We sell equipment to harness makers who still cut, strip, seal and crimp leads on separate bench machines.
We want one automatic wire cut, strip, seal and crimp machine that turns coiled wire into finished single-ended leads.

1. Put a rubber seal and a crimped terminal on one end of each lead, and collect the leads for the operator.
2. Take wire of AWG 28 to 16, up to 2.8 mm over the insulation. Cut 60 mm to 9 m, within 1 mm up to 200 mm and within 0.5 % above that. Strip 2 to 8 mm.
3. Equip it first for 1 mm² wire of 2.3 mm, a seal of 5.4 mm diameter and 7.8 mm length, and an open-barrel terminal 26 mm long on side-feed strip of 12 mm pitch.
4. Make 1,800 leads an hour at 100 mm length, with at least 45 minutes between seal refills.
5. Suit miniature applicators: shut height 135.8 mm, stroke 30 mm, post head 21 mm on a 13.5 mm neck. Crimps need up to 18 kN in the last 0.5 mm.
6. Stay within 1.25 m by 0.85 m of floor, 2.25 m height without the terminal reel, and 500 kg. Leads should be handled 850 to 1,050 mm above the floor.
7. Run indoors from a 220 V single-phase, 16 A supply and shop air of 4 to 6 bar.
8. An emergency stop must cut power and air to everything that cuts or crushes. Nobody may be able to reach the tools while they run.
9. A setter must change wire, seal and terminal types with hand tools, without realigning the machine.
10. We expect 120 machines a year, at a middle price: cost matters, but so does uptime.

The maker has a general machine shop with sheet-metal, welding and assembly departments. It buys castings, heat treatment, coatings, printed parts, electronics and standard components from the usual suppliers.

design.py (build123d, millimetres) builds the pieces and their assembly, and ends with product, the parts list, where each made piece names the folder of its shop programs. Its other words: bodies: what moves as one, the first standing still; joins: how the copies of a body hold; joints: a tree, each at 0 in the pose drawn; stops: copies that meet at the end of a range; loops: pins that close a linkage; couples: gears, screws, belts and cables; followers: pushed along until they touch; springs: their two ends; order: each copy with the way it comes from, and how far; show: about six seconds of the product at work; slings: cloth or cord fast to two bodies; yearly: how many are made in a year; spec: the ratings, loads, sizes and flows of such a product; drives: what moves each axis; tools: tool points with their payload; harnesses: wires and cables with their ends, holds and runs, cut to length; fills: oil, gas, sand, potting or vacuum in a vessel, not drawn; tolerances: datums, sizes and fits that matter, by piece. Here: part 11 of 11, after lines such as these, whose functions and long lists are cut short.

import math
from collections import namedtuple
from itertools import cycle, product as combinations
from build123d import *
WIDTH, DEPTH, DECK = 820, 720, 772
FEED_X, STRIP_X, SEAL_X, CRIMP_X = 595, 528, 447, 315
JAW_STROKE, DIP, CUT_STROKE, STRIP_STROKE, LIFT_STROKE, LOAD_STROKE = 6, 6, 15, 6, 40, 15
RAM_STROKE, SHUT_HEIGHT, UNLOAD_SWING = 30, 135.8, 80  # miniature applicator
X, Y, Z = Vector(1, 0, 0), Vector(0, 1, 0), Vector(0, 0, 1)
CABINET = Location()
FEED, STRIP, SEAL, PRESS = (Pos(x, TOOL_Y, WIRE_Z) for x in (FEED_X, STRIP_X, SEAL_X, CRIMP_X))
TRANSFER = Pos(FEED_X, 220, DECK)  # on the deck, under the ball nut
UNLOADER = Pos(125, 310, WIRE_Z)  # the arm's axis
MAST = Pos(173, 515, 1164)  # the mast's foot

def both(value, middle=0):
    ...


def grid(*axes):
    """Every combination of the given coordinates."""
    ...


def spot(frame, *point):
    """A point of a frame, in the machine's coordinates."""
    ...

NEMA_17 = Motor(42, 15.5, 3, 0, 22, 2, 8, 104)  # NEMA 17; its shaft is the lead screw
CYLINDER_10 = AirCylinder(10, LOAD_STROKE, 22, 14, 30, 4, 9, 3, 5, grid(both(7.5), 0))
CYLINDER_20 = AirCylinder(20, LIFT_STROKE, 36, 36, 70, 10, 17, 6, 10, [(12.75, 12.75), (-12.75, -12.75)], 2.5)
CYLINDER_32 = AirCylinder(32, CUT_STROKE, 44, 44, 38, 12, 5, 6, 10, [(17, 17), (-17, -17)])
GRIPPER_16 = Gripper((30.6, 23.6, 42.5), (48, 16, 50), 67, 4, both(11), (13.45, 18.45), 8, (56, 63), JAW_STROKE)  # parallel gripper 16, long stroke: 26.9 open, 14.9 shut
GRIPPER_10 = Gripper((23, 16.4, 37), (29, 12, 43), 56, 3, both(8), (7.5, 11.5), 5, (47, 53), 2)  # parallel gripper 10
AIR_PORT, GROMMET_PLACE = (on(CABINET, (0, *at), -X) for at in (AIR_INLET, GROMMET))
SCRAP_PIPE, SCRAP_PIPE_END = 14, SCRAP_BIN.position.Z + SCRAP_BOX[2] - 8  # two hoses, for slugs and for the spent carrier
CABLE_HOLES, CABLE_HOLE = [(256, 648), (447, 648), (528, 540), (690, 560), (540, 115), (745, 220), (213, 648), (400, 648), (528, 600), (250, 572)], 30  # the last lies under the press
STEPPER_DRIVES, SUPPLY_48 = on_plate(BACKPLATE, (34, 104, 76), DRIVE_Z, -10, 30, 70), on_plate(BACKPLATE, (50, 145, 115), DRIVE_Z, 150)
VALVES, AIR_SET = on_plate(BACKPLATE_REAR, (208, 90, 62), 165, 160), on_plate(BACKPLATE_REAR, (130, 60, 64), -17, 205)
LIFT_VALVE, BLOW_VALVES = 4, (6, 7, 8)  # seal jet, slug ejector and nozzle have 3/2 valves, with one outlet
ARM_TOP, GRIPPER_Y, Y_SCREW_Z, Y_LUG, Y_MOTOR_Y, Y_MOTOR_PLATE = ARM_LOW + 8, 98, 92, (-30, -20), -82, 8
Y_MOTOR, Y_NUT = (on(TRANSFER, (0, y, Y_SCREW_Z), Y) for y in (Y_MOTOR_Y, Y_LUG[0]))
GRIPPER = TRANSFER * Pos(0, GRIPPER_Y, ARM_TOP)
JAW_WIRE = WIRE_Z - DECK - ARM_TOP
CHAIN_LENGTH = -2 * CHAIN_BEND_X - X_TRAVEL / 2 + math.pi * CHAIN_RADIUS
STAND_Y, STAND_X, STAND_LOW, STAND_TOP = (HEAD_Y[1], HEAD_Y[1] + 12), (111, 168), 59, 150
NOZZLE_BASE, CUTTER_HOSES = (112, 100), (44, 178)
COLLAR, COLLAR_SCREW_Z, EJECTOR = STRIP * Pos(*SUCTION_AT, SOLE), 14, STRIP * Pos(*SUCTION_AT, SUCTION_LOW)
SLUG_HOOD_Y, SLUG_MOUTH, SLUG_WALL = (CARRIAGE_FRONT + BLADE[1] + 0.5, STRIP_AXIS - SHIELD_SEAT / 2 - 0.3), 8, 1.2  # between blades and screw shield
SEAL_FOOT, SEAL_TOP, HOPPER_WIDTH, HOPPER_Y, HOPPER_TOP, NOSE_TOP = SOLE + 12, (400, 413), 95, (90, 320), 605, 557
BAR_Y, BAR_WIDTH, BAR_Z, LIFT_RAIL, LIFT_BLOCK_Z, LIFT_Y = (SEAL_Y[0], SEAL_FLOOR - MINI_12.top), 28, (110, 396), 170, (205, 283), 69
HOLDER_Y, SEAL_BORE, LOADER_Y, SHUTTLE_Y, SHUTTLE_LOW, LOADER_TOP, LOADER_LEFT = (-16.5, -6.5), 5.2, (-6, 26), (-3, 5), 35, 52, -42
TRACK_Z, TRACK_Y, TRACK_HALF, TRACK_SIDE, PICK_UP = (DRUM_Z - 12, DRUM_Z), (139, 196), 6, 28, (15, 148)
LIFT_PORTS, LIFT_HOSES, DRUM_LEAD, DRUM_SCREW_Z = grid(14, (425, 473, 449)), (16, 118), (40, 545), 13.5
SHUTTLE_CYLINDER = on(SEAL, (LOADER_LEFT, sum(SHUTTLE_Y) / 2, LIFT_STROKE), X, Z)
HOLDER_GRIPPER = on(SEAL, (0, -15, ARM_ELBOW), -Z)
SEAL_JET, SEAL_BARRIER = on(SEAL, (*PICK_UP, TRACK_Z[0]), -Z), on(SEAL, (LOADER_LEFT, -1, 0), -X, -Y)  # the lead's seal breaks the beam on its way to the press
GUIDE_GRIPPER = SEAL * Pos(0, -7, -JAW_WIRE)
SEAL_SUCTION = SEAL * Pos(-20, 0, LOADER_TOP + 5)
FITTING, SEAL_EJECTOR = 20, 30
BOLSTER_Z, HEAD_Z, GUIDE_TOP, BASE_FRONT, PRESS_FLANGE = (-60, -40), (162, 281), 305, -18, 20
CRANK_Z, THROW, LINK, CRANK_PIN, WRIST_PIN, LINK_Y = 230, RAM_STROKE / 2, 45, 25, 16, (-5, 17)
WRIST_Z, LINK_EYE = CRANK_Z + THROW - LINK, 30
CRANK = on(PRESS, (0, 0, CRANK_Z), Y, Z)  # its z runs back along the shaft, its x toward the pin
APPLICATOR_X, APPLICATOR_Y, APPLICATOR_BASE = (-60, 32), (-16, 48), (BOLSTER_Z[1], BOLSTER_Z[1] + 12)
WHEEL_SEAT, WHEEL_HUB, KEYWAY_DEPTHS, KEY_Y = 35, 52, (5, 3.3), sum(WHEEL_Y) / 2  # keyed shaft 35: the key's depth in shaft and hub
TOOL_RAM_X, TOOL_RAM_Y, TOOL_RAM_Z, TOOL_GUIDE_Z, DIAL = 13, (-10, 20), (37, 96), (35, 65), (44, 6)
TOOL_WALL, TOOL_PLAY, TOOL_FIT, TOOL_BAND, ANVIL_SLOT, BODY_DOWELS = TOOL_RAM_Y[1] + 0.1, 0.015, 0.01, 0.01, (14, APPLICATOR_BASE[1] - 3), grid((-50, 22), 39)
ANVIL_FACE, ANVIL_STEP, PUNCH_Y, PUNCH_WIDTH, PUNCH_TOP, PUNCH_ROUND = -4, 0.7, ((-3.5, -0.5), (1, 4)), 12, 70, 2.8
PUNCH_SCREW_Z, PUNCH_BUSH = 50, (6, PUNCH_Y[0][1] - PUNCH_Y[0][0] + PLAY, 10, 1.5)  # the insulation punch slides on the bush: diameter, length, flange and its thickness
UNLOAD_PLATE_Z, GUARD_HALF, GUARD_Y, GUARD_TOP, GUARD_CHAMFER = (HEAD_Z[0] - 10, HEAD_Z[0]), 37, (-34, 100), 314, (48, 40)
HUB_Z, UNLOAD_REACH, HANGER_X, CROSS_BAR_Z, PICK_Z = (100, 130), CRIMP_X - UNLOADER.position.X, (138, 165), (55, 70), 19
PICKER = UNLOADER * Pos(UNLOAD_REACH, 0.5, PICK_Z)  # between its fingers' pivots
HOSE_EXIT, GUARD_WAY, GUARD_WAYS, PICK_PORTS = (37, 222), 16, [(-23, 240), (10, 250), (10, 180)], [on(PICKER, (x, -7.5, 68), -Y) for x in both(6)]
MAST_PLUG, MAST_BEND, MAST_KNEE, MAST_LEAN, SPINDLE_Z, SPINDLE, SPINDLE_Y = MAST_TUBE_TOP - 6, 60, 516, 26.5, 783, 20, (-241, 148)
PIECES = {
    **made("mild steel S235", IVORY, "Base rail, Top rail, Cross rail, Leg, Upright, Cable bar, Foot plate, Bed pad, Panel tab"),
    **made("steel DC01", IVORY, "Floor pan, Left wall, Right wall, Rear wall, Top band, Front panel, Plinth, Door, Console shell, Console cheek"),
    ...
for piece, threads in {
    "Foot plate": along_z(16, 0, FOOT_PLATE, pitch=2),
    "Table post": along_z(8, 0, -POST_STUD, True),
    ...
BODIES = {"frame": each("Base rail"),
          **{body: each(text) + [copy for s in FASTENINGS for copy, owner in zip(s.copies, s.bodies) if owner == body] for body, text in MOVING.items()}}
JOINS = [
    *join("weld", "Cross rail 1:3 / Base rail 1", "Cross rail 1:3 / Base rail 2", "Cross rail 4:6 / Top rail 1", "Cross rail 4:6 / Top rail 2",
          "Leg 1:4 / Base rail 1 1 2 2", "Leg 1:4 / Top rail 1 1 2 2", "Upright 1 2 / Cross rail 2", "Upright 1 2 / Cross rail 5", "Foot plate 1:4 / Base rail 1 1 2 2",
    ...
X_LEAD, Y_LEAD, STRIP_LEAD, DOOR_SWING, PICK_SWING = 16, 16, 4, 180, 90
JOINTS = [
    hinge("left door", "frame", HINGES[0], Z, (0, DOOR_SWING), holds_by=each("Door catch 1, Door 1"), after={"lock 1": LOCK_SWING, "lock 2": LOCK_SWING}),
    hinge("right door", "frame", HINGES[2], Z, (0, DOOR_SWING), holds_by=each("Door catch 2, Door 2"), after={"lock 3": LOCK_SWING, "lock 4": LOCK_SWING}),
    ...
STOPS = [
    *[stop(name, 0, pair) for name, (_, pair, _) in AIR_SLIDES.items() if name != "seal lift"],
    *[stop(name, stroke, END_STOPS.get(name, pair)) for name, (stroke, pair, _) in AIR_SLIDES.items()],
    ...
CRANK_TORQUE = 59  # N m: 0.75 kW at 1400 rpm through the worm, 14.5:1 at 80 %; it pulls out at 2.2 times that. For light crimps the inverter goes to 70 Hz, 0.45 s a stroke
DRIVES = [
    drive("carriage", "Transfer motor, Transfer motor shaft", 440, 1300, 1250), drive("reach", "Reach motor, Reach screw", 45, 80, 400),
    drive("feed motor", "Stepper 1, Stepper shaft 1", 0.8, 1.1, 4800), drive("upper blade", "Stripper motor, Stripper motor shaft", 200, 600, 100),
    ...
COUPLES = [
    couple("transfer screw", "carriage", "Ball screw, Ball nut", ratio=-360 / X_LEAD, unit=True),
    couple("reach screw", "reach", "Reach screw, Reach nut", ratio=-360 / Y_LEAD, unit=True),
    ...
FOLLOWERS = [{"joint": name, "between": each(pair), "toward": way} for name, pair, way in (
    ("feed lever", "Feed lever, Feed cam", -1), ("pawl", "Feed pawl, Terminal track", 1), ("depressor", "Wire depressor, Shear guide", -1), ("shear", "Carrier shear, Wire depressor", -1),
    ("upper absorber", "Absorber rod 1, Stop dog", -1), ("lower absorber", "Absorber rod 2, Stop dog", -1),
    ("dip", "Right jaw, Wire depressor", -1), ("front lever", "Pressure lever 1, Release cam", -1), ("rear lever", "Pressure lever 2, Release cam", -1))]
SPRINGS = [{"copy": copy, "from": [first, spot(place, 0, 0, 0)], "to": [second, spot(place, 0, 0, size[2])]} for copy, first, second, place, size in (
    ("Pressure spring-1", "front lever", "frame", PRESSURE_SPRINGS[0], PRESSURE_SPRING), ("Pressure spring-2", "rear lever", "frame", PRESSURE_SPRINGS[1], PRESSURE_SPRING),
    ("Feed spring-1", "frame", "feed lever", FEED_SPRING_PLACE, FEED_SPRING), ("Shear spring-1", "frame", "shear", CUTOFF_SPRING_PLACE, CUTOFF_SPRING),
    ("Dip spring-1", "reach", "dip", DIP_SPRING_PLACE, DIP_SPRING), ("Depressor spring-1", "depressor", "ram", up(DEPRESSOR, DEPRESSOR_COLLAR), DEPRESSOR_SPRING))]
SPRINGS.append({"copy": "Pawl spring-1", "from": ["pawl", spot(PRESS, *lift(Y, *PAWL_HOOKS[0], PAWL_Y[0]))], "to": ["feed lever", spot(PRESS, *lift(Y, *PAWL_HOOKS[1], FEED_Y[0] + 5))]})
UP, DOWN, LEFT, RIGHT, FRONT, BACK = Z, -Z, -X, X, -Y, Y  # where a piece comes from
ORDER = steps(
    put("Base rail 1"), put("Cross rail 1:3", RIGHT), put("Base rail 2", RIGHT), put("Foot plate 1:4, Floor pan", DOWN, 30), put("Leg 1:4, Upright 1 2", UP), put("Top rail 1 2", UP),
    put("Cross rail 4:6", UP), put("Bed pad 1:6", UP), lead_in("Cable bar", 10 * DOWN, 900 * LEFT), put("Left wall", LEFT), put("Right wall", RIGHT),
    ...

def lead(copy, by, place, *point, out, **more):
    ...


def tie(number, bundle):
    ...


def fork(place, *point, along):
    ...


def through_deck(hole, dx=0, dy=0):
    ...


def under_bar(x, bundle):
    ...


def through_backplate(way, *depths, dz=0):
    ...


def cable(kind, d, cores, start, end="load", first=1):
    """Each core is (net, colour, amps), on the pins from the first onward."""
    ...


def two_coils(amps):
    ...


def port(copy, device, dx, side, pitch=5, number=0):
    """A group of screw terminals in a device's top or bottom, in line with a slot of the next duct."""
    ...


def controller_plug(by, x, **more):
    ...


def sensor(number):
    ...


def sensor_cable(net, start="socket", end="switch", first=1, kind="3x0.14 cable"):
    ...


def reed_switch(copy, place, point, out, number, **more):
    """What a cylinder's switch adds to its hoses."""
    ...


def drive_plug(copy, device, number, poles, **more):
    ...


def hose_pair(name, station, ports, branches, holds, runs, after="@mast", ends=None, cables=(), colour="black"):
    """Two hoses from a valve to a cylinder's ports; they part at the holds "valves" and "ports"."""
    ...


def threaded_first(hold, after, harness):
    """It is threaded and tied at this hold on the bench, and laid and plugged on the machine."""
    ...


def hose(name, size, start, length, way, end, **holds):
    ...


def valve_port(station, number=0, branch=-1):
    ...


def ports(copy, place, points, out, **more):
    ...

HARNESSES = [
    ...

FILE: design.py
    hose_pair("Cutter hoses", 0, ports("Cutter cylinder-1", FEED, grid(CYLINDER_32.width / 2, -2, (168, 188)), RIGHT, after="@cutter drive"), ([62], [62]),
              {"ports": fork(FEED, CUTTER_HOSES[0], 45, CUTTER_HOSES[1], along=BACK), "top": tie(31, 8), "foot": tie(32, 8), "below": under_bar(690, 8)},
              [["switch", 67, "ports"], ["ports", 130, spot(FEED, 55, 75, 140), "top", 135, "foot", 370, *through_deck(3, 0, 6), "below"], ["below", 445, [400, 440, 570], "valves"],
               ["below", 260, [640, 410, 560], "socket"]], **reed_switch("Cutter cylinder-1", FEED, (CYLINDER_32.width / 2, -8, CUTTER_HOSES[1]), RIGHT, 4, after="@cutter drive")),
    hose_pair("Carriage chain", 1, ports("Gripper-1", GRIPPER, grid(-GRIPPER_16.body[0] / 2, -6, (14, 30)), LEFT), ([55], [55]),
              {"ports": fork(GRIPPER, -42, -45, 22, along=FRONT), "bracket": tie(37, 8), "moving": tie(16, 11), "fixed": tie(15, 11), "below": fork(CABINET, *CABLE_HOLES[4], DECK - 90, along=DOWN)},
              [["reed", 54, "ports"], ["ports", 205, spot(TRANSFER, -45, -40, 122), "bracket", 105, spot(TRANSFER, 34, -135, 114), "moving"],
               ["load", 96, "moving"], ["reach", 140, spot(TRANSFER, 34, -100, 74), "moving"],
               {"via": ["moving", round(CHAIN_LENGTH), "fixed"], "chain": True}, {"via": ["fixed", 240, [505, 80, 800], *through_deck(4), "below"], "cover": "ties"}, ["home", 140, [552, 128, 786], *through_deck(4, 4, 8)[1:], "below"],
               ["below", 410, [430, 110, 400], "drive"], ["below", 265, [460, 100, 600], "controller"], ["below", 790, [420, 120, 470], *through_backplate(0, -80, 40, dz=5), [400, 440, 520], "valves"]], "Tie mount-15",
              {"load": lead("Reach motor-1", "lead", TRANSFER, NEMA_17.side / 2, Y_MOTOR_Y - 20, Y_SCREW_Z, out=RIGHT), "drive": drive_plug("Stepper drive-1", STEPPER_DRIVES, 0, 4),
               "home": sensor(1), "reach": sensor(2), "reed": lead("Gripper-1", "lead", GRIPPER, -GRIPPER_16.body[0] / 2, -6, 22, out=LEFT), "controller": controller_plug("pluggable 3.81 9", 0)},
              [cable("4x0.25 robot cable", 4.6, two_coils(1.7), "drive"), *[sensor_cable(f"X{13 + k}", "controller", end, 1 + 3 * k, "3x0.14 robot cable") for k, end in enumerate(("home", "reach", "reed"))]]),
    hose_pair("Split guide hoses", 2, ports("Gripper-2", GUIDE_GRIPPER, grid(both(7), 11.8, 20), BACK), ([51], [43]), {"ports": fork(SEAL, 22, 42, -71, along=RIGHT + BACK), "side": tie(29, 8), "below": under_bar(510, 8)},
              [["switch", 47, "ports"], ["ports", 66, "side", 275, *through_deck(2, -6), "below"], ["below", 290, [330, 430, 575], "valves"], ["below", 265, [590, 410, 590], "socket"]],
              **reed_switch("Gripper-2", GUIDE_GRIPPER, (0, 11.8, 28), BACK, 5)),
    hose_pair("Seal pin hoses", 3, ports("Small cylinder-2", SEAL, grid(CYLINDER_10.depth / 2, (33, 49), LIFT_STROKE), RIGHT, after="Small cylinder-2"), ([70], [55]), {"ports": fork(SEAL, 44, 80, LIFT_STROKE, along=BACK), "bar": under_bar(530, 8)},
              [["switch", 62, "ports"], ["ports", 390, spot(SEAL, 70, 135, -20), *through_deck(2, 8), "bar", 355, [310, 440, 570], "valves"], ["bar", 280, [600, 420, 610], "socket"]],
              **reed_switch("Small cylinder-2", SEAL, (CYLINDER_10.depth / 2, 41, LIFT_STROKE + 6), RIGHT, 9, after="Small cylinder-2")),
    hose_pair("Seal lift hoses", LIFT_VALVE, ports("Lift cylinder-1", SEAL, [(x, LIFT_Y + CYLINDER_20.depth / 2, z) for x, z in LIFT_PORTS[:2]], BACK, after="Lift cylinder-1"),
              ([75, spot(SEAL, 14, 112, 410)], [130, spot(SEAL, 16, 122, 440)]), {"ports": fork(SEAL, *LIFT_HOSES, 370, along=DOWN), "below": under_bar(450, 8)},
              [["switch", 100, spot(SEAL, 15, 117, 425), "ports"], ["ports", 835, spot(SEAL, 10, 170, 0), spot(SEAL, 0, 255, -120), *through_deck(1), "below"], ["below", 290, [290, 435, 580], "valves"],
               ["below", 335, [570, 420, 550], "socket"]], **reed_switch("Lift cylinder-1", SEAL, (LIFT_PORTS[2][0], LIFT_Y + CYLINDER_20.depth / 2, LIFT_PORTS[2][1]), BACK, 8, after="Lift cylinder-1")),
    hose_pair("Shuttle hoses", 5, ports("Small cylinder-1", SHUTTLE_CYLINDER, grid(0, -CYLINDER_10.depth / 2, (-7, -23)), BACK), ([45], [45]), {"ports": fork(SEAL, LOADER_LEFT - 15, 50, LIFT_STROKE, along=BACK), "bar": under_bar(390, 8)},
              [["switch", 45, "ports"], ["ports", 600, spot(SEAL, -62, 200, -30), *through_deck(7, 0, 6), "bar", 255, [270, 435, 580], "valves"], ["bar", 345, [530, 420, 580], "socket"]],
              **reed_switch("Small cylinder-1", SHUTTLE_CYLINDER, (6, -CYLINDER_10.depth / 2, -15), BACK, 10)),
    threaded_first("guard", "Guard grommet-3", hose_pair(
              "Picker hoses", 9, [lead(f"Air fitting-{k + 1}", "fitting", port, 0, 0, FITTING, out=FRONT) for k, port in enumerate(PICK_PORTS)], ([45], [45]),
              {"ports": fork(PICKER, 0, -70, 68, along=FRONT), "guard": tie(10, 9), "foot": tie(12, 8), "bar": under_bar(190, 8)},
              [{"via": ["ports", 440, [285, 185, 1075], [235, 240, 1125], spot(UNLOADER, GUARD_HALF, *HOSE_EXIT), "guard"], "cover": "white spiral"},
               ["guard", 460, spot(UNLOADER, GUARD_WAYS[0][0], GUARD_Y[1], GUARD_WAYS[0][1]), [172, 520, 1160], [188, 618, 1140], [203, 622, 1060], "foot", 445, *through_deck(6, -6), "bar", 180, "valves"]], colour="white")),
    hose("Seal ejector hose", "4x2.5", valve_port(6), 255, [[240, 410, 570], "bar", 600, *through_deck(7, -8)[::-1], spot(SEAL, -48, 165, 60), "side", 130, spot(SEAL, -41, 35, 118)],
         lead("Seal ejector-1", "fitting", SEAL_SUCTION, 0, 0, SEAL_EJECTOR, out=UP), bar=under_bar(350, 4), side=tie(30, 4)),
    hose("Seal jet hose", "4x2.5", valve_port(6, branch=1), 370, [[250, 420, 590], "bar", 895, *through_deck(1, 8)[::-1], spot(SEAL, 12, 250, -110), spot(SEAL, 18, 190, 20), spot(SEAL, *PICK_UP, SEAL_TOP[0] - 20)],
         lead("Air fitting-3", "fitting", SEAL_JET, 0, 0, FITTING, out=DOWN, after="@seal track"), bar=under_bar(470, 4)),
    hose("Seal holder hose", "4x2.5", valve_port(2, branch=1), 210, [[305, 420, 590], "bar", 665, *through_deck(7, -7, 7)[::-1], spot(SEAL, -54, 180, 90), "side", 160, spot(SEAL, -52, 10, 125)],
         lead("Holder gripper-1", "fitting", HOLDER_GRIPPER, -GRIPPER_10.body[0] / 2, 0, 11, out=LEFT), bar=under_bar(330, 4), side=tie(38, 4)),
    hose("Ejector hose", "4x2.5", valve_port(7), 520, [[300, 450, 640], [530, 420, 664]], lead("Ejector-1", "fitting", EJECTOR, 15, 0, -18, out=RIGHT)),
    hose("Nozzle hose", "4x2.5", valve_port(8), 600, [[400, 450, 600], "bar", 490, *through_deck(3, 8)[::-1], spot(FEED, 110, 110, 50)],
         lead("Nozzle base-1", "fitting", FEED, NOZZLE_BASE[0], STAND_Y[0] + 7, NOZZLE_BASE[1], out=BACK), bar=under_bar(670, 4)),
    hose("Inlet hose", "8x5", lead("Air coupling-1", "fitting", AIR_PORT, 0, 0, -14, out=RIGHT), 520, [[110, 200, 158], [126, 300, 160], [110, 370, 280]],
         lead("Air set-1", "fitting", AIR_SET.places[0], AIR_SET.size[0] / 2, -42, 0, out=LEFT)),
    hose("Island hose", "8x5", lead("Air set-1", "fitting", AIR_SET.places[0], -AIR_SET.size[0] / 2, -42, 0, out=RIGHT), 315, [[410, 305, 480]],
         lead("Valve island-1", "fitting", VALVES.places[0], -VALVES.size[0] / 2, -14, 0, out=RIGHT)),
    {"name": "Air supply hose", "ends": {"coupling": lead("Air coupling-1", "fitting", AIR_PORT, 0, 0, 38, out=LEFT), "line": {"by": "open", "at": spot(AIR_PORT, 0, 0, 85), "out": list(RIGHT)}},
     "runs": [["coupling", 47, "line"]], "cables": [{"kind": "black PU hose 10x6.5", "d": 10, "from": "coupling", "to": "line"}]},
]


def pair(name, value):
    return {f"{side} {name}": value for side in ("left", "right")}


# One lead with a strip of 4.5: the reach at each station. The wire stands 27 out of the jaws, and passes 3 before the stripping blades with the reach back.
CUT_REACH, STRIP_REACH, SEAL_REACH, CRIMP_REACH, HAND_OVER_REACH = 24, 9.5, 27, 32.5, 0
FOLLOW = 12  # as the unloader starts, the carriage goes with the terminal, which so passes through the middle of the open jaws
SHOW = [{"move": move, "seconds": seconds} for move, seconds in (
    ({"reach": CUT_REACH, **pair("guide", JAW_STROKE), **pair("holder", GRIPPER_10.stroke)}, 0.2), ({"feed motor": 360, "front idler": -360, "rear idler": -360, "shuttle": LOAD_STROKE, "drum": 90}, 0.5),
    ({**pair("jaw", JAW_STROKE), "seal pin": LOAD_STROKE}, 0.2), ({"cut-off": CUT_STROKE, "seal pin": 0}, 0.2), ({"reach": 0, "cut-off": 0, "shuttle": 0}, 0.2),
    ({"carriage": STRIP_X - FEED_X}, 0.3), ({"reach": STRIP_REACH}, 0.1), ({"upper blade": STRIP_STROKE - 0.5}, 0.2), ({"reach": 0}, 0.1),
    ({"carriage": SEAL_X - FEED_X, "upper blade": 0, "seal lift": LIFT_STROKE}, 0.4), ({"reach": SEAL_REACH}, 0.2), ({**pair("guide", 0), **pair("holder", 0)}, 0.1), ({"reach": 0}, 0.2),
    ({"carriage": CRIMP_X - FEED_X, "seal lift": 0}, 0.4), ({"reach": CRIMP_REACH}, 0.2), ({"crank": 180, "spool": 45}, 0.4), ({"crank": 360, "spool": 90}, 0.4), ({"reach": HAND_OVER_REACH}, 0.1),
    (pair("finger", PICK_SWING), 0.2), (pair("jaw", 0), 0.1), ({"unloader": 20, "carriage": CRIMP_X - FEED_X + FOLLOW}, 0.2),
    ({"carriage": 0, "reach": 0, "unloader": UNLOAD_SWING}, 0.6), (pair("finger", 0), 0.2), ({"unloader": 0}, 0.4))]


def flanks(half, y, z):
    """Two faces about x = 0 that locate a crimping tool."""
    return {"features": [{"at": [x, y, z], "place": TOOL_BAND} for x in both(half)]}

# The anvil's slot, the tool ram's way and the punches' seat are each finished in one holding, and gauged. Anvil and ram are ground; the wire skims the punches' flanks.
TOLERANCES = {
    "Applicator base": flanks(ANVIL_SLOT[0] / 2 + TOOL_FIT, TOOL_WALL / 2, (ANVIL_SLOT[1] + APPLICATOR_BASE[1]) / 2),
    "Applicator body": flanks(TOOL_RAM_X + TOOL_PLAY, 0, sum(TOOL_GUIDE_Z) / 2),
    "Tool ram": flanks(PUNCH_WIDTH / 2 + TOOL_FIT, 0, PUNCH_SCREW_Z),
    **{punch: flanks(PUNCH_WIDTH / 2, sum(y) / 2, PUNCH_SCREW_Z) for punch, y in zip(("Insulation punch", "Conductor punch"), PUNCH_Y)},
    "together": [["Bed plate", foot] for foot in ("Press frame", "Seal foot", "Foot block", "Transfer base")],
}

product = {
    "name": "Automatic wire cut, strip, seal and crimp machine", "yearly": 120,
    "pieces": PIECES, "bodies": BODIES, "joins": JOINS, "joints": JOINTS, "stops": STOPS, "couples": COUPLES, "followers": FOLLOWERS, "springs": SPRINGS, "drives": DRIVES,
    "loops": [{"between": ["link", "ram"], "at": spot(PRESS, 0, sum(LINK_Y) / 2, WRIST_Z), "axis": list(Y)}],
    "tools": [{"on": "Right jaw-1", "at": spot(GRIPPER, 0, 0, JAW_WIRE), "payload_kg": 0.2}, {"on": "Picker-1", "at": spot(UNLOADER, UNLOAD_REACH, 0, 0), "payload_kg": 0.2}],
    "fills": [{"in": "Press frame-1", "of": "mineral oil", "litres": 0.1}],
    "slings": [["Energy chain-1", "frame", "carriage"]],
    "order": ORDER, "show": SHOW, "harnesses": HARNESSES, "tolerances": TOLERANCES,
    "spec": {"size": [1095, 755, 2005], "grams": 450000, "volts": 220, "watts": 1800,
             "flows": [{"of": "air", "bar": 0, "in": spot(STRIP, 0, sum(SLUG_HOOD_Y) / 2, 0), "out": spot(COLLAR, 0, 0, SCRAP_PIPE_END - DECK + 5), "bore": 6}],  # the slugs' way to the bin
             "work": [{"drive": "crank", "by": "motor", "out": "ram", "travel": RAM_STROKE, "newtons": 20000, "rated": 1000 * CRANK_TORQUE}],
             "loads": [{"on": "Bolster-1", "newtons": 20000, "way": list(DOWN), "at": spot(PRESS, 0, 0, BOLSTER_Z[1])}, {"on": "Reel spindle-1", "newtons": 80, "way": list(DOWN), "at": spot(MAST, 0, -60, SPINDLE_Z)}],
             "mates": [["Motor flange-1", "IEC 80 B14 input"], ["Transfer motor plate-1", "servo 60 input"], ["Stripper motor plate-1", "servo 60 input"], ["Reach motor plate-1", "NEMA 17 mount", spot(Y_MOTOR, 0, 0, 0), list(FRONT)],
                       ["Console face-1", "22 hole"], ["Transfer rail-1", "rail 15"], ["Ball nut-1", "ball nut 16"], ["Air coupling-1", "G1/4 male"],
                       ["Crankshaft-1", "keyed shaft 35", spot(CRANK, 0, 0, KEY_Y), list(BACK)], ["Worm wheel-1", "keyed hub 35"]]},
}
